We have a customer who runs several thousand labelling and packing stations in its own halls and pays for every repair. Today each station has a small motor and a separate controller in a cabinet, and the wiring between them keeps failing. They want one unit: a brushless motor with its EtherCAT motion controller built in. Plan on 3,000 a year.

On 24 V it has to give 76 mNm all day in a 22 °C room, bolted to the station's metal plate, 150 mNm for starts, and 4,900 rpm unloaded. Halls reach 40 °C; it may ease off then, but must protect itself. The supply allows 32 W per drive in steady running. It must creep evenly and hold position within 1 degree. A belt pulls on the shaft with up to 50 N, 5 mm out from the mounting face, and people push 50 N on its end when fitting pulleys. Dust and splashes: IP54. Keep it under 420 g and within 50 wide, 55 high and 115 long, shaft and connectors included. The plate has a 16 mm pilot hole, 2 mm deep, and six M3 screws on a 22 mm circle that reach 3.5 mm into the drive. Pulleys need a 5 mm shaft standing out 13 mm. Their cables are M12 A-coded, 4-pin for power and 12-pin for limit switches and an outside brake, plus two 4-pin M8 for the bus in and out. When a stop button cuts motor power, the drive must stay on the bus and know its position.

Their technicians should be able to replace the electronics or the motor separately, on a bench with ordinary tools. We machine, mould, bend sheet and assemble in house, and have regular suppliers for castings, forgings, extrusions, stampings, rubber, springs, heat treatment, coating, windings, magnets and populated boards.

# The design

**What the station asks of the shaft**

The winding is ordered for 1.82 A at 76 mNm, or 42 mNm/A, so 150 mNm takes 0.15 / 0.042 = 3.6 A. That peak sizes the contacts. The supply's 32 W is only 1.33 A on average, so losses matter.

The belt load acts 11 mm ahead of the front bearing's middle, and the bearings are 39.8 mm apart. The rear one sees 50 × 11 / 39.8 = 14 N and the front one 64 N.

**Creeping evenly without a gearhead**

A smaller motor with a 4:1 gearhead would have to turn at 19,600 rpm to give 4,900, and its backlash would eat into the 1 degree. The motor therefore drives directly. A slotted stator gives more torque for its size, but its teeth pull on the magnets and make the rotor jerk at a crawl. I choose a slotless winding: six racetrack coils in a ring, 20.4 mm inside and 25.6 mm outside, within a smooth iron ring.

The iron is 92 sheets of 0.35 mm M270-35A, 32.2 mm in all. Three half-sheared pegs lock each sheet into the next as it leaves the die. Four neodymium magnets sit on the flats of a 12 mm square steel core, so the flats carry the torque. A 0.3 mm stainless sleeve, swaged over them, leaves 0.45 mm to the winding.

An encoder disc would add length and another part to keep clean. Three analog Hall sensors, 60 degrees apart, read the magnets' rear ends instead.

**Fitting the boards round a 32 mm motor**

The power board needs 60 × 37.6 = 2,256 mm². Standing upright behind the motor, in the largest section allowed, it would get about 44 × 49 = 2,156 mm². It would also add some 12 mm of length, which makes 118 mm where 115 are allowed, and its bridge transistors would face no housing wall.

I lay it flat under the motor, in two slots, and make it 64.2 mm long, so that it reaches the stop on the front plate. The six transistors sit on its underside, and a soft pad passes their heat to the housing floor. The fieldbus and connector boards stand upright behind the motor, where the bore and the chamber below it have room. The body comes out 42 × 50 × 79.2 mm.

**Getting 22 W out of a closed box**

At rated current the star winding loses 3 × 1.82² × 1.57 ohm = 15.6 W cold. Near 120 °C copper resists 1.4 times as much, which makes 22 W. The can is 32 mm and the bore 32.4 mm, which leaves 0.2 mm all round. On three lands, 1,470 mm² together, air in that gap would resist with 5 K/W. Gap filler of 2 W/m K brings this to 0.07 K/W, or 1.5 K. A press fit would conduct too, but the motor could not be slid out for repair.

The housing is a 6063 extrusion with ribs. Die casting would need draft: 1 degree over 72 mm is 1.3 mm, far more than the film, so the bore would have to be machined anyway. An extrusion gives ribs, board slots and screw channels in one constant section. It is then sawn, bored, faced, tapped and anodised black.

This heat sets the motor's length. With 28 mm of iron, 77 turns of 0.335 mm wire per coil would have 1.8 ohm per phase, lose 25 W and reach 115 to 132 °C at rated torque in a 22 °C room, which may pass the cut-back at 125 °C. With 32.2 mm, 66 turns give the same torque per ampere and the same speed, and leave room for 0.355 mm wire. A turn grows from 59.7 to 68.1 mm, so a phase has 1.8 × 66/77 × 68.1/59.7 × (0.335/0.355)² = 1.57 ohm. With 22 W instead of 25 the rise shrinks in proportion, and I estimate 104 to 119 °C. One thermistor at the bridge and one under the can let the controller cut the current back, at 105 °C and at a calculated 125 °C in the winding.

**Holding the shaft against belt and push**

The shaft is hardened 420 steel, ground, running in two 695 bearings. At the front bearing the bending stress is 32 × 550 N mm / (π × 5³) = 45 MPa. The front bearing is fixed both ways: a lip and a rolled rim hold its outer ring in the flange, a collar and a pressed thrust ring hold its inner ring on the shaft. A push on the shaft end goes through the thrust ring, the bearing and the rim. The rear bearing floats on a 15 N wave washer, which takes out the play.

**From the coils to the machine's plate**

Winding, liner and iron are moulded together in PPS-GF40, which stands the heat and also forms the rear bearing's seat. That seat is bored after moulding. The can is a 0.5 mm stainless sheet rolled tight round the iron, with jigsaw edges and 14 spot welds. A tube pushed over the iron would need a close bore along its whole length. Two tabs key the stator, and a tongue keys the can in the turned stainless flange, into whose groove it is crimped. Three M3 screws hold the flange to the front plate, which is milled from 6061.

**Keeping splashes out**

Sponge gaskets 0.8 mm thick are squeezed to 0.5 mm at both ends. The plates are screwed down onto metal lands, so the squeeze doesn't depend on the fitter. The six mounting threads go right through the front plate, so an O-ring between flange and plate surrounds them. A V-ring seals the shaft, each connector has its own O-ring, and the cover screws have a sealing coat under the head.

**Four connectors and no loose wires**

The power plug brings separate motor and electronics supplies, so a stop button can cut the first and leave bus and position alive. Its contacts carry 4 A. At peak torque a hot winding alone takes 3 × 3.6² × 1.57 × 1.4 = 85 W, or 3.6 A at 24 V, and the shaft's power comes on top. The controller must therefore limit the supply current to 4 A, which the model doesn't show yet. The bridge uses 100 V transistors of 12 milliohm; at peak, the three that conduct lose 3 × 3.6² × 0.012 = 0.5 W. The signal plug has three digital inputs and two 0.7 A outputs, one of which can switch the brake.

Each connector's hexagon sits in a pocket 0.5 mm deep, so a technician's twist goes into the plate and not into soldered pins. Two rows of 14 pins plug along the shaft into the power board, with 0.7 mm of depth to spare. The motor's socket floats 0.5 mm each way. This spares the solder joints most of the housing's tolerances.

**Building it, and opening it again**

The motor is screwed to the front plate and the power board plugged on from below. Filler is spread on the lands, and this unit slides in from the front. The rear plate, with its connectors and three boards, plugs in from behind; a stop on the front plate takes that push. The V-ring goes on last.

For repair, four T10 screws free the rear electronics as one unit. Four more free the front unit; the power board then unplugs, and once the V-ring is off, three screws release the motor. Refitting needs new filler, and a new motor or power board needs the Hall signals calibrated.

**Against the brief**

- 76 mNm continuous, 150 mNm peak: to be tested. The motor socket's 4.7 A covers the 3.6 A peak, the power plug's 4 A only at low speed. At 76 mNm the winding reaches an estimated 119 °C at most, 6 K below its cut-back. Both torques need the metal plate.
- 4,900 rpm unloaded: to be tested.
- 40 °C halls: the cut-back protects winding and bridge; the ratings of connectors and other board parts must be checked against a housing near 100 °C. The winding would reach an estimated 122 to 137 °C, so torque may ease off; to be tested.
- 32 W supply: missed at full torque above about 1,100 rpm, since 22 W of winding loss and 1.4 W for the electronics leave 8.6 W for the shaft. The controller must cap its average draw at 32 W, at the cost of torque, and this cap has yet to be written; up to what speed do the stations need all 76 mNm?
- Even creeping, 1 degree: to be tested.
- 50 N sideways: the shaft holds. Tripled for press fits and the shoulder's notch, 45 MPa makes 135 MPa, against a fatigue strength of some 260 MPa even in unhardened 420; the bearings' life is to be tested. 50 N push: the path is closed; the thrust ring's grip is to be tested.
- IP54: to be tested. The gasket's band narrows to 1.2 mm beside the top ribs, and the light pipes seal only by their press fit.
- Mass: not shown yet. The drawn parts make 399 g of the 420 g allowed; the small components on the boards aren't drawn, and must be added up and stay within the 21 g left. Size: met as drawn, 42 × 50 × 106 mm with shaft and plugs, against 50 × 55 × 115 mm.
- Pilot, screws, shaft and cables: met. The pilot is 15.97 mm wide and 1.5 mm high for the 16 × 2 mm hole, six M3 threads on 22 mm take the 3.5 mm reach, the 5 mm shaft stands out 13 mm, and the four connectors match the cables. The threads are only 4 mm deep, so longer screws will strike the flange.
- Bus and position after a stop: met by the separate supplies.
- Separate repair: partly met. Rear electronics, power board and motor each come out with ordinary tools, but the last two need new filler and calibration. Each spare motor or power board must come with filler, and the controller needs a routine that calibrates the Hall signals by itself while the shaft turns free; neither exists yet. The motor itself is crimped shut, so worn bearings mean a new motor.
- 3,000 a year: the cost of extrusion, stamping and moulding tools at that number is still to be worked out.

Two more points stay open. There is no torque-off input, so a safe stop depends on the outside contactor: is that enough for the stations' safety assessment, or must the drive get such an input? At full load I expect 76 to 88 °C on the housing in a 22 °C room, and up to about 100 °C in a hot hall before the cut-back acts; both are too hot to touch. The drive therefore carries a hot-surface sign on the smooth slope at each side, above the ribs. Wherever hands can reach it, safe touch is still missed: the station needs a guard there that leaves the ribs free air. The guard's shape and its fixing to the station have to be worked out, and torque and the guard's own heat must be tested with it on; the model below doesn't have it.

design.py (build123d, millimetres) builds the pieces and their assembly, and ends with product, the parts list, where each made piece names the folder of its shop programs. Its other words: bodies: what moves as one, the first standing still; joins: how the copies of a body hold; joints: a tree, each at 0 in the pose drawn; cables: drawn only; order: each copy with the way it comes from, and how far; show: about six seconds of the product at work; stands: false if it is held, hung or bolted down; mounted: what a wall, door or bench holds; in_place: wound, tied or threaded where it sits; carries: the load of its use; yearly: how many are made in a year; spec: the ratings, loads, sizes and flows of such a product; drives: what moves each axis; tools: tool points with their payload. Part 1 of 2:

FILE: design.py
"""Brushless servo drive, 42 x 50 x 79.2, with its EtherCAT motion controller in the same housing."""

import math

from build123d import *


# x runs along the shaft from the rear plate's outer face. Pieces that stand across the shaft are drawn
# in its cross-section: their x is the product's y, their y the product's z, and their z runs along the shaft.

WIDTH, HEIGHT, LENGTH = 42, 50, 79.2
SHOULDER_Z, LEAN = 38, 35  # above this height the sides lean in by this angle
FOOT_R, SHOULDER_R, CROWN_R = 2, 6, 4
AXIS_Z = 30.4
REAR_T, FRONT_T, FOIL_T = 2, 4, 0.2
FOIL_MARGIN = 0.4
GASKET_GAP, GASKET_T = 0.5, 0.8  # sponge, squeezed by three eighths
STOP_D, STOP_SHIFT = 5, 0.6  # the plates are screwed onto lands round the screw channels, which keep that gap
EDGE, LEAD_IN, BORE_LEAD_IN = 0.3, 0.3, 0.5
PROFILE_X = REAR_T + GASKET_GAP
FRONT_X = LENGTH - FRONT_T
PROFILE_L = FRONT_X - GASKET_GAP - PROFILE_X
CROWN_SCREW, FOOT_SCREW = (10.8, 46.3), (14.5, 4.2)
COVER_SCREWS = [(side * y, z) for y, z in (CROWN_SCREW, FOOT_SCREW) for side in (-1, 1)]
SIGN_L, SIGN_W = 25, 9  # a hot-surface sign on the smooth slope at each side
SLOPE_Y, SLOPE_Z = WIDTH / 2 - (HEIGHT - SHOULDER_Z) / 2 * math.tan(math.radians(LEAN)), (HEIGHT + SHOULDER_Z) / 2  # the slope's middle

# Screws: ISO 14581 M3, six-lobe T10
M3, M3_CORE, M3_CLEAR, M3_PITCH = 3, 2.5, 3.4, 0.5
HEAD_D, HEAD_CONE_D, SINK_D = 5.5, 6.3, 6
REAR_HEAD, FRONT_HEAD = FOIL_T, -0.1  # the heads' height: level with the foil, and under the mounting face
COVER_SCREW_L, MOTOR_SCREW_L = 10, 8
TAP_DEPTH = 9.5

# Profile
RIB_PITCH, GROOVE_W, RIB_R = 3.3, 1.8, 0.5
TOP_GROOVE_DEPTHS = (1, 1.7, 1.7)  # from each side to the middle; the outer ones leave the gasket its width at the crown screws
FLOOR_GROOVE_DEPTHS = (2.4, 0, 1.8, 3.2, 3.2, 3.2)  # from each side to the middle, none under the screw channel
FOOT_GROOVE_Z = 6.7
SIDE_GROOVE_Z, SHALLOW, DEEP = 11.8, 1.5, 3.1  # four shallow grooves beside the boards, four deep beside the motor
BORE_D, BORE_STOCK = 32.4, 0.2  # bored: the motor's heat crosses a thin film of gap filler to the ribs
FILLER_ANGLES, FILLER_ARC, FILLER_X, FILLER_L = (3, 90, 177), 56, 38, 31.2  # on the bore's three lands, along the stack
CHAMBER_W, CHAMBER_TOP, LEDGE_Z = 36, 22.6, 7
FLOOR_W, FLOOR_Z = 23, 5.3
RAMP_L, RAMP_R, RAMP_DEPTH, RAMP_ANGLE = 21, 1.3, 0.8, 30  # leads the thermal pad onto the floor
EAR_ROOM_R = 2.15  # keeps the housing 1.5 from the pads of the bus lines
PORT_SLIT = 1.5  # the screw channels open inward
SLOT_PLAY, SLOT_SIDE_PLAY = 0.2, 0.25

PILOT_D, PILOT_H, PILOT_PLAY = 16, 1.5, 0.03
BOLT_CIRCLE = 22
PILOT_SEAT_DEPTH, SHAFT_HOLE_D = 1.6, 6
SEAL_ROOM_D, SEAL_W = 11, 3
MOTOR_SCREW_TURN = 90
FLANGE_SEAL_BORE, FLANGE_GROOVE_D, FLANGE_GROOVE_W, FLANGE_GROOVE_DEPTH = 26.5, 28.1, 1.5, 0.75  # an O-ring round the open mounting threads
BOARD_STOP_D, BOARD_STOP_H = 3.6, 0.6  # takes the push on the power board as the rear unit is plugged in

# Motor can and flange
CAN_D, CAN_T, CAN_X = 32, 0.5, 29
RIM_T, FLANGE_T, FLANGE_LIP_D = 1, 4, 10.6
ROLL_D, ROLL_H, ROLLED_D, ROLLED_T = 14.2, 0.8, 12, 0.4  # a thin rim that is rolled over the front bearing
CAN_L, CAN_BORE = FRONT_X - RIM_T - CAN_X, CAN_D - 2 * CAN_T
SEAM_ANGLE, SEAM_GAP = 154, 0.1
SEAM_MIDDLE, LOBE_H, HOOK_DEPTH = 23.2, 6.3, 1.4
# The seam has a jigsaw lobe to each side of its middle. The lobe's corners: along the can, round it, radius
LOBE = [(1.9, 0, 2.5), (3.5, -HOOK_DEPTH, 1.5), (6.1, -HOOK_DEPTH, 1), (4, 1.7, 2), (4, LOBE_H, 3.8),
        (13.2, LOBE_H, 3.8), (13.2, 1.7, 2), (11.1, -HOOK_DEPTH, 1), (13.5, -HOOK_DEPTH, 0.8), (14.4, 0, 1.5)]
WELD_D, WELD_DEPTH = 1.2, 0.1
WELDS = [(SEAM_MIDDLE + side * u, v) for u, v in ((1, 0), (4.6, -1.2), (5.4, 5.4), (11.8, 5.4), (12.5, -1.2), (15.3, 0), (16.3, 0)) for side in (-1, 1)]
CAN_NOTCHES = [(90, 11), (210, 4), (330, 4)]  # angle, width
CAN_NOTCH_DEPTH = 1.2
TAB_ANGLES, TAB_W, TAB_L, TAB_IN, TAB_SLOT = (30, 270), 2.4, 3, 0.55, 0.4  # they key the stator, and hold it against the wave washer
TONGUE_W, TONGUE_L, NOTCH_R = 3, 0.9, 0.75  # it keys the can in the flange's rim
KEY_PLAY, KEYWAY_FLOOR = 0.05, 14.9
CRIMP_AT, CRIMP_W, CRIMP_DEPTH = 1.2, 1, 0.3  # the groove in the flange's spigot
PRESS = 0.025

# Stator
STACK_D, STACK_BORE = CAN_BORE + PRESS, 26  # 100 K of heat takes 0.016 off the can's grip
LAMINATION_T, LAMINATIONS, STACK_X = 0.35, 92, 37.2
STACK_END = STACK_X + LAMINATIONS * LAMINATION_T
PEGS, PEG_R, PEG_D, PEG_H = 3, 14.25, 1, 0.15  # half-sheared, they lock each sheet in the next
WINDING_X, WINDING_D, WINDING_BORE, SUPPORT_T = 35.5, 25.6, 20.4, 0.2
WINDING_L = STACK_END - WINDING_X
LINER_T, LINER_OUT = 0.15, 0.4  # the insulation between copper and iron stands out at both ends of the stack
LINER_D = WINDING_D + 2 * LINER_T
COILS, COIL_GAP, COIL_R, COIL_EYE, COIL_HEAD = 6, 1.1, 3.5, 2.4, 4.3  # a coil's heads are as wide as its sides
TERMINAL_D, TERMINAL_R, TERMINAL_ANGLES, TERMINAL_X = 0.9, 11.6, (150, 30, 330), 27.6
TERMINALS = [(TERMINAL_R * math.cos(math.radians(a)), TERMINAL_R * math.sin(math.radians(a))) for a in TERMINAL_ANGLES]
FRONT_RING_D, FRONT_RING_T = 30, 1.2
CUP_D, POCKET_D, BOSS_D, BOSS_X, BOSS_FLOOR, CUP_FILLET = 30.6, 28.4, 16.2, 29.5, 0.9, 0.2
HALL_R, HALL_ANGLES, HALL_POCKET = 11.2, (180, 240, 300), (4.4, 7.6, 1.5)
LUG_ANGLES, LUG_W, LUG_T = (210, 330), 3.6, 0.8
DRAFT = 0.6

# Rotor
SHAFT_D, SHAFT_X, SHAFT_OUT = 5, 30.6, 13
JOURNAL_D, OUTPUT_D = SHAFT_D + 0.003, SHAFT_D - 0.008  # k5 in the bearings; the output end holds -0.006 to -0.010
SEAT_D, COLLAR_D = 6, 7.2
CORE_GRIP, CORE_RELIEF_D = 10, 6.2
FLAT_ACROSS, FLAT_L = 4.5, 9
CENTRE_D, SHOULDER_BREAK = 1.6, 0.15
CORE_SQUARE, CORE_X, CORE_L, MAGNET_PLAY, POLES = 12, 37.5, 30.2, 0.1, 4
MAGNET_EDGE = 0.2
SLEEVE_D, SLEEVE_T, RING_T = 19.5, 0.3, 1.5
THRUST_D, THRUST_T = 9, 1.3
SLEEVE_BORE, SLEEVE_L = SLEEVE_D - 2 * SLEEVE_T, CORE_L + 2 * RING_T
BEARING_D, BEARING_W, INNER_RING_D = 13, 4, 7.6
FIXED_SEAT_D, FLOATING_SEAT_D = BEARING_D + 0.004, BEARING_D + 0.01  # H5 in the flange, whose rolled rim holds the ring; a slide fit in the moulding
WASHER_D, WASHER_BORE, WASHER_T, WASHER_H, WASHER_FREE = 12.6, 10, 0.2, 0.8, 1.18
SHIM_D, SHIM_T = 12.8, 0.2  # picked from 0.1 to 0.3, to give the wave washer its working height
REAR_BEARING_X = BOSS_X + BOSS_FLOOR + SHIM_T + WASHER_H
FLANGE_X = FRONT_BEARING_X = FRONT_X - FLANGE_T
COLLAR_X = CORE_X + CORE_L + RING_T
SHAFT_L = LENGTH + SHAFT_OUT - SHAFT_X
SEAL_X = LENGTH + PILOT_H - SEAL_W

# Connectors: M12 x 1 to IEC 61076-2-101, M8 x 1 to IEC 61076-2-104
M12_Y, M12_Z, M12_OUT, M12_NECK, M12_HEX, M12_HEX_TURN, M12_BORE = 9, 16.5, 14, 12, 14, 47, 9
M8_Y, M8_Z, M8_OUT, M8_NECK, M8_HEX, M8_BORE = 8, 33.5, 8.2, 9, 11, 6.2
M8_TURNS = {1: 150, -1: 30}
PANEL_PLAY, CORD, GLAND, GLAND_W, GLAND_LEAD_IN = 0.1, 1, 0.8, 1.25, 0.2
KEY_DEPTH, KEY_CORNER_R, KEY_RELIEF = 0.5, 1, 0.3  # each hexagon sits in a pocket that clocks it and takes its torque; the corners are relieved
SUPPLY_PINS = [(2.5, 135 - 90 * k) for k in range(4)]  # radius, angle; on the mating face both plugs count anticlockwise, with the key between pins 1 and 2
SIGNAL_PINS = [(3.15, 110 - 40 * k) for k in range(9)] + [(1.2, 90 - 120 * k) for k in range(3)]
BUS_PINS = [(1.8, a) for a in (106, 37, -106, -37)]
SUPPLY_PIN_D, SIGNAL_PIN_D, BUS_PIN_D, LEAD_PLAY = 1, 0.6, 0.8, 0.3
M12_IN, M8_IN, M12_BACK_D, M8_BACK_D = 5, 5.6, 10.8, 8.1  # the inserts' backs pass through their nuts
LIGHT_D, LIGHT_ZS = 2, (26.5, 29.5, 32.5)
EARTH_Z, EARTH_W, EARTH_L, EARTH_T, EARTH_PRESS = 18.8, 2, 3.2, 0.15, 0.3  # a spring contact from the plug board to the rear plate

# Boards
BOARD_T, THIN_BOARD_T = 1.6, 1
POWER_X, POWER_L, POWER_W, POWER_Z = 10.3, 64.2, 37.6, 8.4
POWER_TOP = POWER_Z + BOARD_T
POWER_NOTCH_W, POWER_NOTCH_DEPTH = 33.2, 1  # room for the plug board
POWER_TOOLING, TOOLING_D, UPRIGHT_TOOLING = (68.2, -16.7), 1.8, (-12.7, 27.3)
PLUG_X, PLUG_W, PLUG_BOTTOM, PLUG_TOP = 8.5, 32.4, 7.6, 21.2
UPRIGHT_D, SOCKET_BOTTOM = 31.8, 23.2
EAR_W, EAR_BOTTOM, EAR_TOP = 30.6, 39.6, 42.2
BITE_ANGLES = (51, 56, 61, 66)  # where the boards break out of their panel
BUS_X, BUS_W, BUS_SHOULDER, BUS_STEP, BUS_FOOT_W, BUS_FOOT_Z = 15.4, 35, 20.8, 12.2, 33, 10.3
MOTOR_BOARD_X, MOTOR_BOARD_D, MOTOR_BOARD_TOP, MOTOR_BOARD_BOTTOM, LUG_SEAT = 28, 30, 42.1, 21.4, 14.2
SENSOR_X, SENSOR_D, SENSOR_BORE = 32, 28, 16.8

# Pin headers
FINE_PITCH, FINE_PIN, FINE_HOLE, TAIL = 2, 0.5, 0.8, 0.9
PIN_GRIP = 0.04  # a bar's holes are so much narrower than its pins
LINK_PINS, LINK_Z = 15, 41
# Two straight rows plug into a socket on the power board along the shaft, so that they take up 0.7 of length either way
REAR_PINS, REAR_ROW_Y, PLUG_ROW_Z, BUS_ROW_Z, PIN_TIP_X = 14, 2, 11.3, 13.3, 21.6
REAR_SOCKET_X, REAR_SOCKET_L, REAR_SOCKET_H, REAR_SOCKET_DEPTH, PLUG_TAIL_X, BUS_TAIL_X = 18.3, 4.3, 4.6, 4, 19.4, 21.4
MOTOR_PITCH, MOTOR_PIN, MOTOR_HOLE, MOTOR_PINS, MOTOR_PIN_Z, MOTOR_SOCKET_X, MOTOR_BAR_Z = 2.54, 0.64, 1, 8, 23, 25.4, 18.5
SOCKET_H, SOCKET_BASE = 7.4, (4, 22.3, 3)  # the socket's body floats 0.5 each way in its base, and stays clear of the header's bar
HALL_PITCH, HALL_PIN, HALL_HOLE, HALL_PINS, HALL_PIN_Z, HALL_BAR_W = 1.27, 0.4, 0.65, 8, 42.4, 10.6
HALL_TAIL_L = 1.8

# Shield round the motor's plug, and thermal pad under the MOSFETs
SHIELD_X, SHIELD_L, SHIELD_W, SHIELD_Z, SHIELD_H, SHIELD_T, SHIELD_R = 23, 7.8, 26, 14, 6, 0.3, 0.8
LEG_Y, LEG_W, LEG_TIP, LEG_HOLE = 5.1, 2.4, 0.9, 1.1
BRIDGE_X, LANE, MOSFET_PITCH, MOSFET_W, MOSFET_H = 30.5, 8, 4, 3.3, 1  # three lanes of two, under the power board
PAD_L, PAD_W, PAD_T = 5, 22, 2.5  # squeezed by 0.4 between MOSFETs and floor, less the slots' play

LOW = (Align.CENTER, Align.CENTER, Align.MIN)


def across(x, y=0, z=0, turn=0):
    """The place of a piece that stands across the shaft."""
    return Plane.YZ.offset(x).location * Location((y, z, 0), (0, 0, turn))


def on_axis(x, turn=0):
    return across(x, 0, AXIS_Z, turn)


def polar(radius, angle, y=0, z=0):
    return y + radius * math.cos(math.radians(angle)), z + radius * math.sin(math.radians(angle))


def row(count, pitch):
    return [(k - (count - 1) / 2) * pitch for k in range(count)]


def near(sketch, *points):
    """The corners of a sketch that lie nearest to these points and to their mirror images."""
    return [sketch.vertices().sort_by_distance((side * y, z, 0))[0] for y, z in points for side in (-1, 1)]


def turned(*points):
    """The half section, in radius and length, of a round piece."""
    with BuildSketch(Plane.XZ) as half:
        Polygon(*points, align=None)
    return half.sketch


def ring_section(bore, outside, start, end, lead=LEAD_IN):
    """The half section of a ring with a lead-in on all four edges."""
    r, big = bore / 2, outside / 2
    return turned((r + lead, start), (big - lead, start), (big, start + lead), (big, end - lead),
                  (big - lead, end), (r + lead, end), (r, end - lead), (r, start + lead))


# ---------------------------------------------------------------- housing

def envelope(inset=0):
    """The outline that profile, plates, gaskets and foil share."""
    crown = WIDTH / 2 - (HEIGHT - SHOULDER_Z) * math.tan(math.radians(LEAN))
    half = [(WIDTH / 2, 0), (WIDTH / 2, SHOULDER_Z), (crown, HEIGHT)]
    with BuildSketch() as outline:
        Polygon(*half, *[(-y, z) for y, z in reversed(half)], align=None)
        for corner, radius in zip(half, (FOOT_R, SHOULDER_R, CROWN_R)):
            fillet(near(outline, corner), radius)
        if inset:
            offset(amount=-inset)
    return outline.sketch


def inward(y, z):
    """The direction in which a screw channel opens."""
    return 90 if z < AXIS_Z else math.degrees(math.atan2(AXIS_Z - z, -y))


STOPS = [(y, z + math.copysign(STOP_SHIFT, AXIS_Z - z)) for y, z in COVER_SCREWS]
SLOT_H = BOARD_T + 2 * SLOT_PLAY
SLOT_ENDS = [(side * (POWER_W / 2 + SLOT_SIDE_PLAY - SLOT_H / 2), POWER_Z + BOARD_T / 2) for side in (-1, 1)]
RAMP_Z = FLOOR_Z - RAMP_DEPTH + RAMP_R


def profile_room():
    """The inside as extruded: motor bore, board chamber, board slots and screw channels."""
    slot_y, slot_top, slot_bottom = POWER_W / 2 + SLOT_SIDE_PLAY, POWER_TOP + SLOT_PLAY, POWER_Z - SLOT_PLAY
    bore = BORE_D / 2 - BORE_STOCK
    on_bore = lambda z: (math.sqrt(bore ** 2 - (z - AXIS_Z) ** 2), z)
    with BuildSketch() as room:
        with Locations((0, AXIS_Z)):
            Circle(bore)
        for half, bottom, top in ((CHAMBER_W / 2, LEDGE_Z, CHAMBER_TOP), (FLOOR_W / 2, FLOOR_Z, CHAMBER_TOP), (slot_y, slot_bottom, slot_top)):
            with Locations((0, (bottom + top) / 2)):
                Rectangle(2 * half, top - bottom)
        with Locations((0, LINK_Z)):
            SlotCenterToCenter((LINK_PINS - 1) * FINE_PITCH, 2 * EAR_ROOM_R)
        fillet(near(room, on_bore(CHAMBER_TOP)), 0.9)
        fillet(near(room, (CHAMBER_W / 2, CHAMBER_TOP), (CHAMBER_W / 2, LEDGE_Z), (FLOOR_W / 2, FLOOR_Z), (FLOOR_W / 2, LEDGE_Z),
                    (slot_y, slot_top), (slot_y, slot_bottom)), 0.4)
        fillet(near(room, on_bore(LINK_Z - EAR_ROOM_R)), 0.2)
        with Locations(*COVER_SCREWS):
            Circle(M3_CORE / 2)
        for y, z in COVER_SCREWS:
            with Locations(Location((y, z, 0), (0, 0, inward(y, z)))):
                Polygon((0, -PORT_SLIT / 2), (1, -PORT_SLIT / 2), (3.4, -PORT_SLIT), (3.4, PORT_SLIT), (1, PORT_SLIT / 2), (0, PORT_SLIT / 2), align=None)
    return room.sketch


def groove(depth):
    """A round-bottomed groove that runs in along x, with the rounded edges of the ribs beside it."""
    r = GROOVE_W / 2
    lean = math.asin(max(RIB_R + r - depth, 0) / (r + RIB_R))  # in a shallow groove the two roundings meet, without a straight flank
    mouth, flank = (r + RIB_R) * math.cos(lean), r * math.cos(lean)
    top, foot = RIB_R * (1 - math.sin(lean)), depth - r * (1 - math.sin(lean))
    with BuildSketch() as cut:
        with BuildLine():
            Polyline((0, mouth), (-1, mouth), (-1, -mouth), (0, -mouth))
            for side in (-1, 1):
                RadiusArc((0, side * mouth), (top, side * flank), -side * RIB_R)
                if not lean:
                    Line((top, side * flank), (foot, side * flank))
            ThreePointArc((foot, flank), (depth, 0), (foot, -flank))
        make_face()
    return cut.sketch


def profile_section():
    sides = [(FOOT_GROOVE_Z, SHALLOW)] + [(SIDE_GROOVE_Z + k * RIB_PITCH, SHALLOW if k < 4 else DEEP) for k in range(8)]
    grooves = [(side * WIDTH / 2, z, 90 + side * 90, depth) for z, depth in sides for side in (-1, 1)]
    for z, turn, depths in ((HEIGHT, -90, TOP_GROOVE_DEPTHS), (0, 90, FLOOR_GROOVE_DEPTHS)):
        grooves += [(side * y, z, turn, depth) for y, depth in zip(row(2 * len(depths), RIB_PITCH), depths) if depth for side in (-1, 1)]
    with BuildSketch() as section:
        add(envelope())
        for y, z, turn, depth in grooves:
            add(Location((y, z, 0), (0, 0, turn)) * groove(depth), mode=Mode.SUBTRACT)
        add(profile_room(), mode=Mode.SUBTRACT)
    return section.sketch


def make_profile():
    section = profile_section()
    with BuildSketch() as stops:
        with Locations(*STOPS):
            Circle(STOP_D / 2)
        add(section, mode=Mode.INTERSECT)
    with BuildPart() as profile:
        extrude(section, PROFILE_L)
        for start in (-GASKET_GAP, PROFILE_L):
            extrude(Plane.XY.offset(start) * stops.sketch, GASKET_GAP, dir=(0, 0, 1))
        for start in (-GASKET_GAP, PROFILE_L + GASKET_GAP - TAP_DEPTH):
            with Locations(*[(y, z, start) for y, z in COVER_SCREWS]):
                Cylinder(M3 / 2, TAP_DEPTH, align=LOW, mode=Mode.SUBTRACT)
        with Locations((0, AXIS_Z)):
            Cylinder(BORE_D / 2, PROFILE_L, align=LOW, mode=Mode.SUBTRACT)
        # Lead-ins: at the rear for the upright boards; at the front for the motor, the power board and its thermal pad
        rear, front, axis = Location(), Location((0, 0, PROFILE_L), (0, 180, 0)), [(0, AXIS_Z)]
        for end, places, d, lead in ((rear, axis, BORE_D, BORE_LEAD_IN), (front, axis, BORE_D, BORE_LEAD_IN), (front, SLOT_ENDS, SLOT_H, LEAD_IN)):
            with Locations(end), Locations(*[(y, z, -GASKET_GAP) for y, z in places]):
                Cone(d / 2 + lead + GASKET_GAP, d / 2 - lead, 2 * lead + GASKET_GAP, align=LOW, mode=Mode.SUBTRACT)
        with BuildSketch(Plane(front)):
            with Locations((0, RAMP_Z)):
                SlotCenterToCenter(RAMP_L, 2 * RAMP_R)
        extrude(amount=1.5 * RAMP_R, taper=RAMP_ANGLE, mode=Mode.SUBTRACT)
    return profile.part


def sink(depth, head):
    """An M3 clearance hole from its mouth down, countersunk for a head that stands so high."""
    cone = lambda d: (d / 2, head + (d - HEAD_CONE_D) / 2)
    with BuildPart() as hole:
        revolve(turned((0, 1), (SINK_D / 2, 1), cone(SINK_D), cone(M3_CLEAR), (M3_CLEAR / 2, -depth), (0, -depth)), Axis.Z)
    return hole.part


CONNECTORS = [(side * y, z, neck, flats, turn) for side in (-1, 1)
              for y, z, neck, flats, turn in ((M12_Y, M12_Z, M12_NECK, M12_HEX, M12_HEX_TURN), (M8_Y, M8_Z, M8_NECK, M8_HEX, M8_TURNS[side]))]


def key_corner(flats):
    """From the middle of a hexagon's pocket to the centre of its corner's rounding."""
    return ((flats + KEY_PLAY) / 2 - KEY_CORNER_R) / math.cos(math.radians(30))


def make_rear_plate():
    hole = sink(REAR_T, REAR_HEAD)
    with BuildPart() as plate:
        extrude(envelope(), REAR_T)
        with Locations(*[(0, z) for z in LIGHT_ZS]):
            Cylinder(LIGHT_D / 2, REAR_T, align=LOW, mode=Mode.SUBTRACT)
        chamfer(plate.faces().sort_by(Axis.Z)[0].edges(), EDGE)
        for y, z, neck, flats, turn in CONNECTORS:
            bore = (neck + PANEL_PLAY) / 2
            with BuildSketch(), Locations(Location((y, z, 0), (0, 0, turn))):
                RegularPolygon((flats + KEY_PLAY) / 2, 6, major_radius=False)
                with PolarLocations(key_corner(flats) + KEY_RELIEF, 6):
                    Circle(KEY_CORNER_R)
            extrude(amount=KEY_DEPTH, mode=Mode.SUBTRACT)
            with Locations((y, z, KEY_DEPTH)):
                Cone(bore + GLAND_LEAD_IN, bore, GLAND_LEAD_IN, align=LOW, mode=Mode.SUBTRACT)
                Cylinder(bore, REAR_T, align=LOW, mode=Mode.SUBTRACT)
        with Locations(*[Location((y, z, 0), (180, 0, 0)) for y, z in COVER_SCREWS]):
            add(hole, mode=Mode.SUBTRACT)
    return plate.part


BOARD_STOP = (0, POWER_Z + BOARD_T / 2)
MOUNTING_HOLES = [polar(BOLT_CIRCLE / 2, 60 * k, 0, AXIS_Z) for k in range(6)]
MOTOR_SCREWS = [polar(BOLT_CIRCLE / 2, MOTOR_SCREW_TURN + 120 * k, 0, AXIS_Z) for k in range(3)]


def make_front_plate():
    top, web, hole = FRONT_T + PILOT_H, SEAL_X - FRONT_X, sink(FRONT_T, FRONT_HEAD)
    pilot, seat = (PILOT_D - PILOT_PLAY) / 2, PILOT_D / 2
    with BuildPart() as middle:
        revolve(turned((0, 0), (seat + EDGE, 0), (seat, EDGE), (seat, PILOT_SEAT_DEPTH), (SHAFT_HOLE_D / 2, PILOT_SEAT_DEPTH), (SHAFT_HOLE_D / 2, web),
                       (SEAL_ROOM_D / 2, web), (SEAL_ROOM_D / 2, top - EDGE), (SEAL_ROOM_D / 2 + EDGE, top), (0, top)), Axis.Z)
    with BuildPart() as plate:
        extrude(envelope(), FRONT_T)
        chamfer(plate.edges().group_by(Axis.Z)[-1], EDGE)
        with Locations((0, AXIS_Z, FRONT_T)):
            Cylinder(pilot, PILOT_H, align=LOW)
        chamfer(plate.edges().group_by(Axis.Z)[-1], EDGE)
        with Locations((0, AXIS_Z)):
            add(middle.part, mode=Mode.SUBTRACT)
        with BuildSketch(), Locations((0, AXIS_Z)):
            Circle((FLANGE_GROOVE_D + FLANGE_GROOVE_W) / 2)
            Circle((FLANGE_GROOVE_D - FLANGE_GROOVE_W) / 2, mode=Mode.SUBTRACT)
        extrude(amount=FLANGE_GROOVE_DEPTH, mode=Mode.SUBTRACT)
        with Locations((*BOARD_STOP, -BOARD_STOP_H)):
            Cylinder(BOARD_STOP_D / 2, BOARD_STOP_H, align=LOW)
        with Locations(*MOUNTING_HOLES):
            Cylinder(M3 / 2, FRONT_T, align=LOW, mode=Mode.SUBTRACT)
        with Locations(*[(y, z, FRONT_T) for y, z in COVER_SCREWS + MOTOR_SCREWS]):
            add(hole, mode=Mode.SUBTRACT)
    return plate.part


def gasket_blank():
    """The gaskets stop at the roots of the middle top ribs, and are squeezed over a width of 1.2 or more all round."""
    with BuildSketch() as blank:
        add(envelope())
        with Locations((0, HEIGHT)):
            RectangleRounded(4 * RIB_PITCH, 2 * max(TOP_GROOVE_DEPTHS), 1, mode=Mode.SUBTRACT)
        with Locations(*STOPS):
            Circle(STOP_D / 2 + 0.1, mode=Mode.SUBTRACT)
    return blank.sketch


def make_front_gasket():
    with BuildPart() as gasket:
        extrude(gasket_blank(), GASKET_T)
        with Locations((0, AXIS_Z)):
            Cylinder(BORE_D / 2, GASKET_T, align=LOW, mode=Mode.SUBTRACT)
        with Locations(BOARD_STOP):
            Cylinder(BOARD_STOP_D / 2 + 0.2, GASKET_T, align=LOW, mode=Mode.SUBTRACT)
        with Locations(*[Location((y, z, 0), (0, 0, inward(y, z))) for y, z in STOPS if z > AXIS_Z]):
            Box(STOP_D, STOP_D + 0.1, GASKET_T, align=(Align.MIN, Align.CENTER, Align.MIN), mode=Mode.SUBTRACT)
    return gasket.part


def make_rear_gasket():
    with BuildSketch() as window:
        with Locations((0, M12_Z)):
            SlotCenterToCenter(2 * M12_Y, M12_HEX + 2)
        with Locations((0, M8_Z)):
            SlotCenterToCenter(2 * M8_Y, M8_HEX + 2.5)
        with Locations((0, (M12_Z + M8_Z) / 2)):
            Rectangle(2 * M8_Y + M8_HEX, M8_Z - M12_Z)
    with BuildPart() as gasket:
        extrude(gasket_blank(), GASKET_T)
        extrude(window.sketch, GASKET_T, mode=Mode.SUBTRACT)
    return gasket.part


def make_cover_foil():
    with BuildSketch() as face:
        add(envelope(FOIL_MARGIN))
        with Locations(*COVER_SCREWS):
            Circle(SINK_D / 2 + 0.1, mode=Mode.SUBTRACT)
        for side in (-1, 1):
            with Locations((side * (CROWN_SCREW[0] + 2), CROWN_SCREW[1] + 2.5)):
                Rectangle(SINK_D + 4.2, 5, mode=Mode.SUBTRACT)
        for y, z, _, flats, turn in CONNECTORS:
            with Locations((y, z)):
                RegularPolygon(flats / 2 + KEY_RELIEF, 6, major_radius=False, rotation=turn, mode=Mode.SUBTRACT)
        with Locations((0, LIGHT_ZS[1])):
            SlotCenterToCenter(LIGHT_ZS[-1] - LIGHT_ZS[0], LIGHT_D + 2 * EDGE + 0.3, rotation=90, mode=Mode.SUBTRACT)
    with BuildPart() as foil:
        extrude(face.sketch, FOIL_T)
    return foil.part


def make_warning_sign():
    with BuildPart() as sign:
        Box(SIGN_L, SIGN_W, FOIL_T, align=LOW)
    return sign.part


def make_thermal_pad():
    with BuildPart() as pad:
        with BuildSketch():
            RectangleRounded(PAD_L, PAD_W, 1)
        extrude(amount=PAD_T)
    return pad.part


def make_gap_filler():
    """The film that is left between the motor can and one land of the bore."""
    with BuildPart() as film:
        with BuildSketch(Plane.XZ.rotated((0, 0, -FILLER_ARC / 2))), Locations((CAN_D / 2, 0)):
            Rectangle((BORE_D - CAN_D) / 2, FILLER_L, align=(Align.MIN, Align.MIN))
        revolve(axis=Axis.Z, revolution_arc=FILLER_ARC)
    return film.part


def make_mosfet():
    with BuildPart() as mosfet:
        Box(MOSFET_W, MOSFET_W, MOSFET_H, align=LOW)
    return mosfet.part


def make_screw(length):
    rim, cone = (HEAD_CONE_D - HEAD_D) / 2, (HEAD_CONE_D - M3) / 2
    with BuildPart() as screw:
        revolve(turned((0, 0), (HEAD_D / 2, 0), (HEAD_D / 2, -rim), (M3 / 2, -cone), (M3 / 2, 0.3 - length), (M3 / 2 - 0.3, -length), (0, -length)), Axis.Z)
        with BuildSketch() as recess:
            Circle(1.4)
            with PolarLocations(1.6, 6):
                Circle(0.6, mode=Mode.SUBTRACT)
            fillet(recess.vertices(), 0.12)
        extrude(amount=-1, mode=Mode.SUBTRACT)
    return screw.part


# ---------------------------------------------------------------- motor

def seam_edge(bend=lambda v: v):
    """The jigsaw edge of the flat can."""
    corners = [(SEAM_MIDDLE - u, v, r) for u, v, r in reversed(LOBE)] + [(SEAM_MIDDLE + u, v, r) for u, v, r in LOBE]
    with BuildLine() as edge:
        FilletPolyline((-1, bend(0)), *[(u, bend(v)) for u, v, _ in corners], (CAN_L + 1, bend(0)), radius=[r for *_, r in corners])
    return edge.wire()


TAB_ROOT = STACK_X - CAN_X - TAB_L


def make_motor_can(closed=True):
    """Drawn tight on the stack, it is spot welded across its seam, and its two tabs are pressed in behind the stack."""
    radius, middle = (CAN_D - CAN_T) / 2, (LOBE_H - HOOK_DEPTH) / 2
    bend = lambda v: radius * math.sin((v - middle) / radius)
    edge, facing, crater = seam_edge(bend), SEAM_ANGLE - math.degrees(middle / radius), (WELD_D ** 2 / 4 + WELD_DEPTH ** 2) / (2 * WELD_DEPTH)
    with BuildSketch(Plane((0, 0, 0), (0, 0, 1), (*polar(1, facing), 0))) as slit:
        with BuildLine():
            add(edge.offset_2d(SEAM_GAP / 2))
        make_face()
        if closed:
            with Locations(*[(u, bend(v)) for u, v in WELDS]):
                Circle(WELD_D / 2 - SEAM_GAP, mode=Mode.SUBTRACT)
    with BuildSketch() as wall:
        Circle(CAN_D / 2)
        Circle(CAN_BORE / 2, mode=Mode.SUBTRACT)
    with BuildSketch() as tab:
        add(wall.sketch)
        Rectangle(CAN_D, TAB_W, align=(Align.MIN, Align.CENTER), mode=Mode.INTERSECT)
    with BuildSketch(Plane.YZ) as window:
        Rectangle(TAB_W + 2 * TAB_SLOT, TAB_L + TAB_SLOT, align=(Align.CENTER, Align.MIN))
        if not closed:
            Rectangle(TAB_W, TAB_L, align=(Align.CENTER, Align.MIN), mode=Mode.SUBTRACT)
    roots, pressed_in = [Location((0, 0, TAB_ROOT), (0, 0, a)) for a in TAB_ANGLES], Vector(-TAB_IN, 0, TAB_L)
    with BuildPart() as can:
        extrude(wall.sketch, CAN_L + TONGUE_L)
        with BuildSketch(Plane.XY.offset(CAN_L)):
            Circle(CAN_D)
            Rectangle(CAN_D - 1, TONGUE_W, align=(Align.MIN, Align.CENTER), mode=Mode.SUBTRACT)
        extrude(amount=TONGUE_L, mode=Mode.SUBTRACT)
        extrude(slit.sketch, CAN_D, dir=(*polar(1, facing), 0), mode=Mode.SUBTRACT)
        for angle, width in CAN_NOTCHES:
            with PolarLocations(CAN_D / 2, 1, angle):
                Box(4, width, CAN_NOTCH_DEPTH, align=LOW, mode=Mode.SUBTRACT)
        for root, angle in zip(roots, TAB_ANGLES):
            extrude(root * window.sketch, CAN_D, dir=(*polar(1, angle), 0), mode=Mode.SUBTRACT)
            if closed:
                extrude(root * tab.sketch, pressed_in.length, dir=pressed_in.rotate(Axis.Z, angle))
        if closed:
            with Locations(*[Location((0, 0, u), (0, 0, SEAM_ANGLE - math.degrees(v / radius))) for u, v in WELDS]), Locations((CAN_D / 2 + crater - WELD_DEPTH, 0)):
                Sphere(crater, mode=Mode.SUBTRACT)
    return can.part


def flange_outline():
    """Radius and length, from the inner face round the outside to the pilot's end."""
    spigot, pilot, top = (CAN_BORE + PRESS) / 2, (PILOT_D - PILOT_PLAY) / 2, FLANGE_T + PILOT_H
    return [(spigot - LEAD_IN, 0), (spigot, 0.5), (spigot, FLANGE_T - RIM_T), (CAN_D / 2, FLANGE_T - RIM_T), (CAN_D / 2, FLANGE_T - EDGE),
            (CAN_D / 2 - EDGE, FLANGE_T), (pilot, FLANGE_T), (pilot, top - LEAD_IN), (pilot - LEAD_IN, top)]


FLANGE_HOLES = [(y, z - AXIS_Z) for y, z in MOTOR_SCREWS]


def make_motor_flange(rolled=True):
    seat, lip = FIXED_SEAT_D / 2, FLANGE_LIP_D / 2
    rim = ([(seat, 0), (ROLLED_D / 2, 0), (ROLLED_D / 2, -ROLLED_T), (ROLL_D / 2, -ROLLED_T)] if rolled else
           [(seat, LEAD_IN - ROLL_H), (seat + LEAD_IN, -ROLL_H), (ROLL_D / 2, -ROLL_H)])
    with BuildPart() as flange:
        revolve(turned(*flange_outline(), (lip, FLANGE_T + PILOT_H), (lip, BEARING_W), (seat, BEARING_W), *rim, (ROLL_D / 2, 0)), Axis.Z)
        with BuildSketch(Plane.XY.offset(CRIMP_AT)):
            Circle(CAN_D / 2)
            Circle(CAN_BORE / 2 - CRIMP_DEPTH, mode=Mode.SUBTRACT)
        extrude(amount=CRIMP_W, mode=Mode.SUBTRACT)
        with BuildSketch(Plane.XY.offset(FLANGE_T)), Locations((KEYWAY_FLOOR, 0)):
            RectangleRounded(4, TONGUE_W + KEY_PLAY, NOTCH_R, align=(Align.MIN, Align.CENTER))
        extrude(amount=-RIM_T, mode=Mode.SUBTRACT)
        with Locations(*FLANGE_HOLES):
            Cylinder(M3 / 2, FLANGE_T, align=LOW, mode=Mode.SUBTRACT)
    return flange.part


def pegs():
    with BuildPart() as ring:
        with PolarLocations(PEG_R, PEGS):
            Cylinder(PEG_D / 2, PEG_H, align=LOW)
    return ring.part


def make_lamination():
    with BuildPart() as lamination:
        with BuildSketch():
            Circle(STACK_D / 2)
            Circle(STACK_BORE / 2, mode=Mode.SUBTRACT)
        extrude(amount=LAMINATION_T)
        add(pegs(), mode=Mode.SUBTRACT)
        with Locations((0, 0, LAMINATION_T)):
            add(pegs())
    return lamination.part


def make_stator_liner():
    with BuildPart() as liner:
        with BuildSketch():
            Circle(LINER_D / 2)
            Circle(WINDING_D / 2, mode=Mode.SUBTRACT)
        extrude(amount=WINDING_L + LINER_OUT)
    return liner.part


def make_winding(eyes=True):
    """Six racetrack coils in star on a glass-fibre tube, with three terminal pins: 66 turns of 0.355 wire each, in a field of 0.54 T."""
    half = math.radians(180 / COILS)
    flank = [(x, x * math.tan(half) - COIL_GAP / 2 / math.cos(half)) for x in (WINDING_BORE / 2 - 1.2, WINDING_D / 2 + 1)]
    with BuildPart() as coil:
        with BuildSketch(Plane.XY.offset(0.1)):
            Polygon(*[(x, -y) for x, y in flank], *reversed(flank), align=None)
        extrude(amount=WINDING_L - 0.2)
        fillet([edge for edge in coil.edges() if abs(edge.tangent_at().X) > 0.5], COIL_R)
        if eyes:
            with BuildSketch(Plane.YZ):
                with Locations((0, WINDING_L / 2)):
                    SlotOverall(WINDING_L - 0.2 - 2 * COIL_HEAD, COIL_EYE, rotation=90)
            extrude(amount=WINDING_D, mode=Mode.SUBTRACT)
        Cylinder(WINDING_D / 2, WINDING_L, align=LOW, rotation=(0, 0, 180), mode=Mode.INTERSECT)
        Cylinder(WINDING_BORE / 2 + SUPPORT_T / 2, WINDING_L, align=LOW, rotation=(0, 0, 180), mode=Mode.SUBTRACT)
    with BuildPart() as winding:
        with BuildSketch():
            Circle(WINDING_BORE / 2 + SUPPORT_T)
            Circle(WINDING_BORE / 2, mode=Mode.SUBTRACT)
        extrude(amount=WINDING_L)
        with PolarLocations(0, COILS, TERMINAL_ANGLES[0]):
            add(coil.part)
        with Locations(*[(y, z, TERMINAL_X - WINDING_X) for y, z in TERMINALS]):
            Cylinder(TERMINAL_D / 2, WINDING_X - TERMINAL_X + 1, align=LOW)
    return winding.part


def stator_rear_end(seat_d=FLOATING_SEAT_D):
    """The moulding's cup behind the stack, with the bearing boss; z = 0 at the can's rear edge."""
    slope = math.tan(math.radians(DRAFT))
    stack, web, floor, boss = STACK_X - CAN_X, WINDING_X - CAN_X, SENSOR_X + THIN_BOARD_T - CAN_X, BOSS_X - CAN_X
    seat, outside, pocket, eye = seat_d / 2, CUP_D / 2, POCKET_D / 2, WASHER_BORE / 2 - 0.5
    mouth, roots = FLOATING_SEAT_D / 2 + LEAD_IN, [(BOSS_D / 2, floor), (pocket, floor)]
    with BuildPart() as cup:
        with BuildSketch(Plane.XZ) as half:
            Polygon((outside - stack * slope, 0), (outside, stack), (LINER_D / 2, stack), (LINER_D / 2, web), (mouth, web), (seat, web - mouth + seat),
                    (seat, boss + BOSS_FLOOR), (eye, boss + BOSS_FLOOR), (eye, boss), (BOSS_D / 2 - floor * slope, boss), *roots, (pocket + floor * slope, 0), align=None)
            fillet([half.vertices().sort_by_distance((*root, 0))[0] for root in roots], CUP_FILLET)
        revolve(axis=Axis.Z)
        with Locations(*[Location((*polar(KEYWAY_FLOOR, a), 0), (0, 0, a)) for a in TAB_ANGLES]):
            Box(2, TAB_W + KEY_PLAY, stack, align=(Align.MIN, Align.CENTER, Align.MIN), mode=Mode.SUBTRACT)
            Box(3, TAB_W + KEY_PLAY, floor, align=LOW, mode=Mode.SUBTRACT)
        with Locations((0, pocket, 0)):
            Box(HALL_BAR_W + 0.4, 5, floor, align=LOW, mode=Mode.SUBTRACT)
        with Locations((0, HALL_PIN_Z - AXIS_Z, floor)):
            Box(HALL_BAR_W, 1.6, TAIL + 0.3, align=LOW, mode=Mode.SUBTRACT)
        with BuildSketch(Plane.XY.offset(floor)):
            with Locations(*[Location((*polar(HALL_R, a), 0), (0, 0, a)) for a in HALL_ANGLES]):
                RectangleRounded(*HALL_POCKET[:2], 0.8)
        extrude(amount=HALL_POCKET[2], mode=Mode.SUBTRACT)
        with BuildSketch():
            with Locations(*[Location((*polar(LUG_SEAT + 0.1 + LUG_T / 2, a), 0), (0, 0, a)) for a in LUG_ANGLES]):
                Rectangle(LUG_T, LUG_W)
        extrude(amount=-THIN_BOARD_T)
    return cup.part


def make_stator_body():
    """Moulded round winding, liner and stack: the rear cup, six ribs between the coils, and a ring that shuts the stack."""
    web, stack, end = WINDING_X - CAN_X, STACK_X - CAN_X, STACK_END - CAN_X
    cup, winding, liner, locks = stator_rear_end(), make_winding(eyes=False), make_stator_liner(), pegs()
    with BuildPart() as body:
        revolve(turned((WINDING_BORE / 2, web), (WINDING_D / 2, web), (WINDING_D / 2, end), (FRONT_RING_D / 2, end),
                       (FRONT_RING_D / 2, end + FRONT_RING_T), (WINDING_BORE / 2, end + FRONT_RING_T)), Axis.Z)
        add(cup)
        with Locations((0, 0, web)):
            add(winding, mode=Mode.SUBTRACT)
            add(liner, mode=Mode.SUBTRACT)
        with Locations((0, 0, stack)):
            add(locks)
        with Locations((0, 0, end)):
            add(locks, mode=Mode.SUBTRACT)
    return body.part


def shaft_steps():
    """Diameter, start and end of the rear journal, the rotor's seat, the collar, the front journal and the output end."""
    ends = [x - SHAFT_X for x in (SHAFT_X, REAR_BEARING_X + BEARING_W, COLLAR_X, FRONT_BEARING_X, FRONT_BEARING_X + BEARING_W + THRUST_T, LENGTH + SHAFT_OUT)]
    return list(zip((JOURNAL_D, SEAT_D + PRESS, COLLAR_D, JOURNAL_D, OUTPUT_D), ends, ends[1:]))


def make_shaft():
    with BuildPart() as shaft:
        for d, start, end in shaft_steps():
            with Locations((0, 0, start)):
                Cylinder(d / 2, end - start, align=LOW)
        rims = shaft.edges().filter_by(GeomType.CIRCLE).group_by(Axis.Z)
        chamfer(rims[0] + rims[-1], LEAD_IN)
        chamfer(rims[1].sort_by(SortBy.RADIUS)[-1], SHOULDER_BREAK)
        for z, turn in ((0, 0), (SHAFT_L, 180)):
            with Locations(Location((0, 0, z), (turn, 0, 0))):
                Cone(CENTRE_D / 2, 0, CENTRE_D / 2 / math.tan(math.radians(30)), align=LOW, mode=Mode.SUBTRACT)
        with Locations((0, FLAT_ACROSS - SHAFT_D / 2 + 1, SHAFT_L - FLAT_L)):
            Box(SHAFT_D, 2, FLAT_L, align=LOW, mode=Mode.SUBTRACT)
    return shaft.part


def make_rotor_core():
    """It grips the shaft over its rear part only, which keeps the pressing force under 7 kN."""
    seat, relief = SEAT_D / 2, CORE_RELIEF_D / 2
    with BuildPart() as core:
        Box(CORE_SQUARE, CORE_SQUARE, CORE_L, align=LOW)
        revolve(turned((0, 0), (seat + LEAD_IN, 0), (seat, LEAD_IN), (seat, CORE_GRIP), (relief, CORE_GRIP + 0.04),
                       (relief, CORE_L - LEAD_IN), (relief + LEAD_IN, CORE_L), (0, CORE_L)), Axis.Z, mode=Mode.SUBTRACT)
    return core.part


def make_rotor_magnet():
    with BuildPart() as magnet:
        with BuildSketch():
            Circle(SLEEVE_BORE / 2)
            with Locations((CORE_SQUARE, 0)):
                Rectangle(CORE_SQUARE, CORE_SQUARE - 2 * MAGNET_PLAY, mode=Mode.INTERSECT)
        extrude(amount=CORE_L - 2 * MAGNET_PLAY)
        chamfer(magnet.edges(), MAGNET_EDGE)
    return magnet.part


def make_end_ring():
    with BuildPart() as ring:
        revolve(ring_section(SEAT_D, SLEEVE_BORE, 0, RING_T), Axis.Z)
    return ring.part


def make_thrust_ring():
    """Pressed on against the front bearing's inner ring, it takes a push on the shaft."""
    with BuildPart() as ring:
        revolve(ring_section(JOURNAL_D - PRESS, THRUST_D, 0, THRUST_T), Axis.Z)
    return ring.part


def make_rotor_sleeve():
    """A thin tube that slips over the magnets. Then it is swaged down on them, and its ends are rolled over the rings' chamfers."""
    bore, outside, lip = SLEEVE_BORE / 2, SLEEVE_D / 2, SLEEVE_T * math.sqrt(2)
    end = [(bore, LEAD_IN), (bore - LEAD_IN, 0), (bore - LEAD_IN + lip, 0), (outside, SLEEVE_T + LEAD_IN - lip)]
    with BuildPart() as sleeve:
        revolve(turned(*end, *[(r, SLEEVE_L - z) for r, z in reversed(end)]), Axis.Z)
    return sleeve.part


def make_bearing_inner_ring():
    with BuildPart() as ring:
        revolve(ring_section(SHAFT_D, INNER_RING_D, 0, BEARING_W, 0.1), Axis.Z)
    return ring.part


def make_bearing_outer_ring():
    shield, land, outside = INNER_RING_D / 2 + 0.05, 5.2, BEARING_D / 2
    with BuildPart() as ring:
        revolve(turned((shield, 0.3), (land, 0.3), (land, 0), (outside - 0.2, 0), (outside, 0.2), (outside, BEARING_W - 0.2), (outside - 0.2, BEARING_W),
                       (land, BEARING_W), (land, BEARING_W - 0.3), (shield, BEARING_W - 0.3)), Axis.Z)
    return ring.part


def make_shim():
    with BuildPart() as shim:
        with BuildSketch():
            Circle(SHIM_D / 2)
            Circle(WASHER_BORE / 2, mode=Mode.SUBTRACT)
        extrude(amount=SHIM_T)
    return shim.part


def make_wave_washer():
    """Three waves, drawn at their free height, so into bearing and shim: 15 N as fitted."""
    wave = (WASHER_FREE - WASHER_T) / 2
    rims = [Edge.make_spline([(*polar(d / 2, a), wave + wave * math.cos(math.radians(3 * a))) for a in range(0, 360, 10)], periodic=True)
            for d in (WASHER_BORE, WASHER_D)]
    with BuildPart() as washer:
        extrude(Face.make_surface_from_curves(*rims), WASHER_T, dir=(0, 0, 1))
    return washer.part


def make_v_ring():
    """The lip runs on the front plate, and is drawn 0.1 into it."""
    r = OUTPUT_D / 2
    with BuildPart() as seal:
        revolve(turned((r, SEAL_W), (r, 1), (r + 1.9, -0.1), (r + 2.2, 0.2), (r + 0.8, 1.2), (r + 2, 1.2), (r + 1.6, SEAL_W)), Axis.Z)
    return seal.part


# ---------------------------------------------------------------- connectors; z = 0 on the rear plate's outer face

def neck_outline(neck, end):
    """The threaded neck that passes through the plate, with its O-ring groove."""
    r, root = neck / 2, o_ring_bore(neck) / 2
    return [(root, KEY_DEPTH), (root, KEY_DEPTH + GLAND_W), (r, KEY_DEPTH + GLAND_W), (r, end - 0.3), (r - 0.3, end)]


def hexagon(flats, corners, turn=0):
    with BuildSketch() as outline:
        RegularPolygon(flats / 2, 6, major_radius=False, rotation=turn)
        Circle(corners / 2, mode=Mode.INTERSECT)
    return outline.sketch


def make_m12_housing():
    """The M12 x 1 thread stands in three sectors, for plugs that lock in half a turn. Its ridges are drawn without their lead"""
    barrel, flange, crest, seam = 5.45, 2.5, M12_NECK / 2, -4.7
    ridges = [(r, 2.7 - M12_OUT + k + dz) for k in range(5) for r, dz in ((barrel - 0.05, 0), (crest, 0.35), (crest, 0.5), (barrel - 0.05, 0.85))]
    with BuildPart() as sector:
        revolve(turned(*ridges, (barrel - 0.3, ridges[-1][1]), (barrel - 0.3, ridges[0][1])), Axis.Z, 28)
    with BuildPart() as housing:
        revolve(turned((0, -M12_OUT), (barrel - 0.2, -M12_OUT), (barrel, 0.2 - M12_OUT), (barrel, seam - 0.1), (barrel - 0.1, seam), (barrel, seam + 0.1),
                       (barrel, KEY_DEPTH), *neck_outline(M12_NECK, M12_IN), (0, M12_IN)), Axis.Z)
        with Locations((0, 6.1, -M12_OUT), (0, -6.1, -M12_OUT)):
            Box(8, 2, M12_OUT - flange, align=LOW, mode=Mode.SUBTRACT)
        with Locations(*[Rotation(0, 0, a) for a in (134, 205, 330)]):
            add(sector.part)
        extrude(Plane.XY.offset(-flange) * hexagon(M12_HEX, 15.6, M12_HEX_TURN), flange + KEY_DEPTH)
        chamfer(housing.faces().filter_by(Axis.Z).filter_by_position(Axis.Z, -flange, -flange)[0].outer_wire().edges(), 0.2)
        revolve(turned((0, -M12_OUT), (4.4, -M12_OUT), (4.15, 0.3 - M12_OUT), (4.15, 0.8 - M12_OUT), (M12_BORE / 2, 0.8 - M12_OUT),
                       (M12_BORE / 2, M12_IN), (0, M12_IN)), Axis.Z, mode=Mode.SUBTRACT)
    return housing.part


def make_m12_nut():
    with BuildPart() as nut:
        extrude(hexagon(M12_HEX, 15.2), 2)
        Cylinder(M12_NECK / 2, 2, align=LOW, mode=Mode.SUBTRACT)
    return nut.part


def make_contacts(pins, d, start):
    with BuildPart() as contacts:
        with Locations(*[(*polar(*pin), start) for pin in pins]):
            Cylinder(d / 2, PLUG_X + BOARD_T + TAIL - start, align=LOW)
        chamfer(contacts.edges().group_by(Axis.Z)[0], d / 4)
    return contacts.part


def make_m12_insert(pins, d):
    r, floor = M12_BORE / 2, -4.5
    with BuildPart() as insert:
        revolve(turned((0, floor), (4.15, floor), (4.15, 0.8 - M12_OUT), (r, 0.8 - M12_OUT), (r, M12_IN),
                       (M12_BACK_D / 2, M12_IN), (M12_BACK_D / 2, 7.3), (4.4, 7.3), (4.4, PLUG_X), (0, PLUG_X)), Axis.Z)
        with Locations((0, 4, 1.5 - M12_OUT)):
            Cylinder(0.45, M12_OUT + floor - 1.5, align=LOW)  # the A-coding's key
        with Locations(*[(*polar(*pin), floor) for pin in pins]):
            Cylinder(d / 2, PLUG_X - floor, align=LOW, mode=Mode.SUBTRACT)
    return insert.part

def make_m8_housing():
    barrel, flange = 4.85, 1.7
    with BuildPart() as housing:
        revolve(turned((0, -M8_OUT), (barrel - 0.2, -M8_OUT), (barrel, 0.2 - M8_OUT), (barrel, -flange - 0.3), (barrel + 0.3, -flange), (barrel + 0.3, KEY_DEPTH),
                       *neck_outline(M8_NECK, M8_IN), (0, M8_IN)), Axis.Z)
        extrude(Plane.XY.offset(-flange) * hexagon(M8_HEX, 12.5), flange + KEY_DEPTH)
        revolve(turned((0, -M8_OUT), (4, -M8_OUT), (4, -flange), (M8_BORE / 2, -flange), (M8_BORE / 2, M8_IN), (0, M8_IN)), Axis.Z, mode=Mode.SUBTRACT)
    return housing.part


def make_m8_nut():
    with BuildPart() as nut:
        Cylinder(M8_HEX / 2 - 0.1, 1.4, align=LOW)
        extrude(Plane.XY.offset(1.4) * hexagon(M8_HEX, 12.5), 2)
        Cylinder(M8_NECK / 2, 3.4, align=LOW, mode=Mode.SUBTRACT)
    return nut.part


def make_m8_insert():
    r, nose, back, end = M8_BORE / 2, 0.4 - M8_OUT, M8_BACK_D / 2, M8_IN + 1
    with BuildPart() as insert:
        revolve(turned((0, nose), (r - 0.4, nose), (r - 0.1, nose + 0.3), (r - 0.1, -1.7), (r, -1.6), (r, M8_IN), (back, M8_IN), (back, end), (0, end)), Axis.Z)
        with Locations((0, 0, end)), PolarLocations(back - 0.85, 4, 45):
            Cylinder(0.8, PLUG_X - end, align=LOW)  # feet
        with Locations(*[(*polar(*pin), nose) for pin in BUS_PINS]):
            Cylinder(BUS_PIN_D / 2, PLUG_X - nose, align=LOW, mode=Mode.SUBTRACT)
            Cylinder(0.5, 5, align=LOW, mode=Mode.SUBTRACT)
    return insert.part


def o_ring_bore(neck):
    return neck + PANEL_PLAY - 2 * GLAND


def make_o_ring(bore):
    with BuildPart() as ring:
        Torus((bore + CORD) / 2, CORD / 2)
    return ring.part


def make_light_pipe():
    """A countersunk head, and three barbs that bite in the plate."""
    r, stem, end = LIGHT_D / 2, LIGHT_D / 2 - 0.05, PLUG_X - 1.3
    barbs = [point for z in (0.5, 1, 1.5) for point in ((stem, z), (r + 0.04, z), (r + 0.04, z + 0.15), (stem, z + 0.4))]
    with BuildPart() as pipe:
        revolve(turned((0, -FOIL_T), (r + EDGE, -FOIL_T), (r + EDGE, 0), (stem, EDGE + r - stem), *barbs, (stem, end - 0.2), (stem - 0.2, end), (0, end)), Axis.Z)
    return pipe.part


def make_earth_spring():
    """z = 0 on the plug board. Its tip is drawn into the rear plate, on a spot that is left bare."""
    foot, half, reach = -EARTH_T / 2, EARTH_L / 2, PLUG_X - REAR_T + EARTH_PRESS
    with BuildLine() as path:
        FilletPolyline((half, foot), (-half, foot), (-half, -1.4), (half, -3.4), (half, -4.6), (0, -reach - 0.1), (-1, 1 - reach), radius=0.4)
    with BuildSketch(Plane.YZ) as strip:
        with BuildLine():
            add(path.wire().offset_2d(EARTH_T / 2))
        make_face()
    with BuildPart() as spring:
        extrude(strip.sketch, EARTH_W / 2, both=True)
    return spring.part


# ---------------------------------------------------------------- boards and what links them

def board(outline, thickness, *hole_groups):
    with BuildPart() as bare:
        with BuildSketch():
            add(outline)
            for d, places in hole_groups:
                with Locations(*places):
                    Circle(d / 2, mode=Mode.SUBTRACT)
        extrude(amount=thickness)
    return bare.part


REAR_ROW, LINK_ROW = [REAR_ROW_Y + y for y in row(REAR_PINS, FINE_PITCH)], row(LINK_PINS, FINE_PITCH)
PLUG_PIN_HOLES, BUS_PIN_HOLES = ([(y, z) for y in REAR_ROW] for z in (PLUG_ROW_Z, BUS_ROW_Z))
PLUG_TAILS, BUS_TAILS = ([(x, y) for y in REAR_ROW] for x in (PLUG_TAIL_X, BUS_TAIL_X))
MOTOR_ROW, HALL_ROW = row(MOTOR_PINS, MOTOR_PITCH), row(HALL_PINS, HALL_PITCH)
MOTOR_TAILS = [(MOTOR_SOCKET_X, y) for y in MOTOR_ROW]
MOSFETS = [(BRIDGE_X, lane + y) for lane in row(3, LANE) for y in row(2, MOSFET_PITCH)]
SHIELD_LEGS = [(SHIELD_X + SHIELD_T / 2, side * LEG_Y) for side in (-1, 1)]
SUPPLY_HOLES = [polar(*pin, M12_Y, M12_Z) for pin in SUPPLY_PINS]
SIGNAL_HOLES = [polar(*pin, -M12_Y, M12_Z) for pin in SIGNAL_PINS]
BUS_HOLES = {side: [polar(r, a + turn, side * M8_Y, M8_Z) for r, a in BUS_PINS] for side, turn in M8_TURNS.items()}


def make_power_board():
    with BuildSketch() as outline:
        with Locations((POWER_X + POWER_L / 2, 0)):
            Rectangle(POWER_L, POWER_W)
        with Locations((POWER_X, 0)):
            RectangleRounded(2 * POWER_NOTCH_DEPTH, POWER_NOTCH_W, 0.6, mode=Mode.SUBTRACT)
    return board(outline.sketch, BOARD_T, (FINE_HOLE, PLUG_TAILS + BUS_TAILS), (MOTOR_HOLE, MOTOR_TAILS), (LEG_HOLE, SHIELD_LEGS), (TOOLING_D, [POWER_TOOLING]))


def make_plug_board():
    with BuildSketch() as outline:
        with Locations((0, (PLUG_BOTTOM + PLUG_TOP) / 2)):
            Rectangle(PLUG_W, PLUG_TOP - PLUG_BOTTOM)
    return board(outline.sketch, BOARD_T, (FINE_HOLE, PLUG_PIN_HOLES), (SUPPLY_PIN_D + LEAD_PLAY, SUPPLY_HOLES), (SIGNAL_PIN_D + LEAD_PLAY, SIGNAL_HOLES))


def upright_outline(bottom):
    """A disc that passes through the motor's bore, with two ears for the ends of the pin row."""
    with BuildSketch() as outline:
        with Locations((0, AXIS_Z)):
            Circle(UPRIGHT_D / 2)
        with Locations((0, (EAR_BOTTOM + EAR_TOP) / 2)):
            Rectangle(EAR_W, EAR_TOP - EAR_BOTTOM)
        fillet(near(outline, (EAR_W / 2 - 2.5, EAR_BOTTOM), (EAR_W / 2 - 4.5, EAR_TOP)), 0.5)
        with Locations(*[polar(UPRIGHT_D / 2 + 0.2, 90 + side * (90 - a), 0, AXIS_Z) for a in BITE_ANGLES for side in (-1, 1)]):
            Circle(0.5, mode=Mode.SUBTRACT)
        Rectangle(WIDTH, 2 * bottom, mode=Mode.SUBTRACT)
    return outline.sketch


def make_socket_board():
    return board(upright_outline(SOCKET_BOTTOM), BOARD_T, (FINE_HOLE, [(y, LINK_Z) for y in LINK_ROW]),
                 (BUS_PIN_D + LEAD_PLAY, BUS_HOLES[1] + BUS_HOLES[-1]), (TOOLING_D, [UPRIGHT_TOOLING]))


def make_fieldbus_board():
    with BuildSketch() as outline:
        add(upright_outline(BUS_STEP))
        with Locations((0, (BUS_STEP + BUS_SHOULDER) / 2)):
            Rectangle(BUS_W, BUS_SHOULDER - BUS_STEP)
        with Locations((0, (BUS_FOOT_Z + BUS_SHOULDER) / 2)):
            Rectangle(BUS_FOOT_W, BUS_SHOULDER - BUS_FOOT_Z)
        fillet(near(outline, (UPRIGHT_D / 2 - 3, BUS_SHOULDER)), 0.6)
        fillet(near(outline, (BUS_FOOT_W / 2, BUS_STEP)), 0.5)
    return board(outline.sketch, BOARD_T, (FINE_HOLE, [(y, LINK_Z) for y in LINK_ROW] + PLUG_PIN_HOLES + BUS_PIN_HOLES), (TOOLING_D, [UPRIGHT_TOOLING]))


def make_motor_board():
    top, bottom = MOTOR_BOARD_TOP - AXIS_Z, MOTOR_BOARD_BOTTOM - AXIS_Z
    with BuildSketch() as outline:
        Circle(MOTOR_BOARD_D / 2)
        with Locations((0, (top + bottom) / 2)):
            Rectangle(CAN_D, top - bottom, mode=Mode.INTERSECT)
        with Locations(*[Location((*polar(LUG_SEAT + 1, a), 0), (0, 0, a)) for a in LUG_ANGLES]):
            Rectangle(2, CAN_D, mode=Mode.SUBTRACT)
    return board(outline.sketch, THIN_BOARD_T, (MOTOR_HOLE, [(y, MOTOR_PIN_Z - AXIS_Z) for y in MOTOR_ROW]), (TERMINAL_D + LEAD_PLAY, TERMINALS))
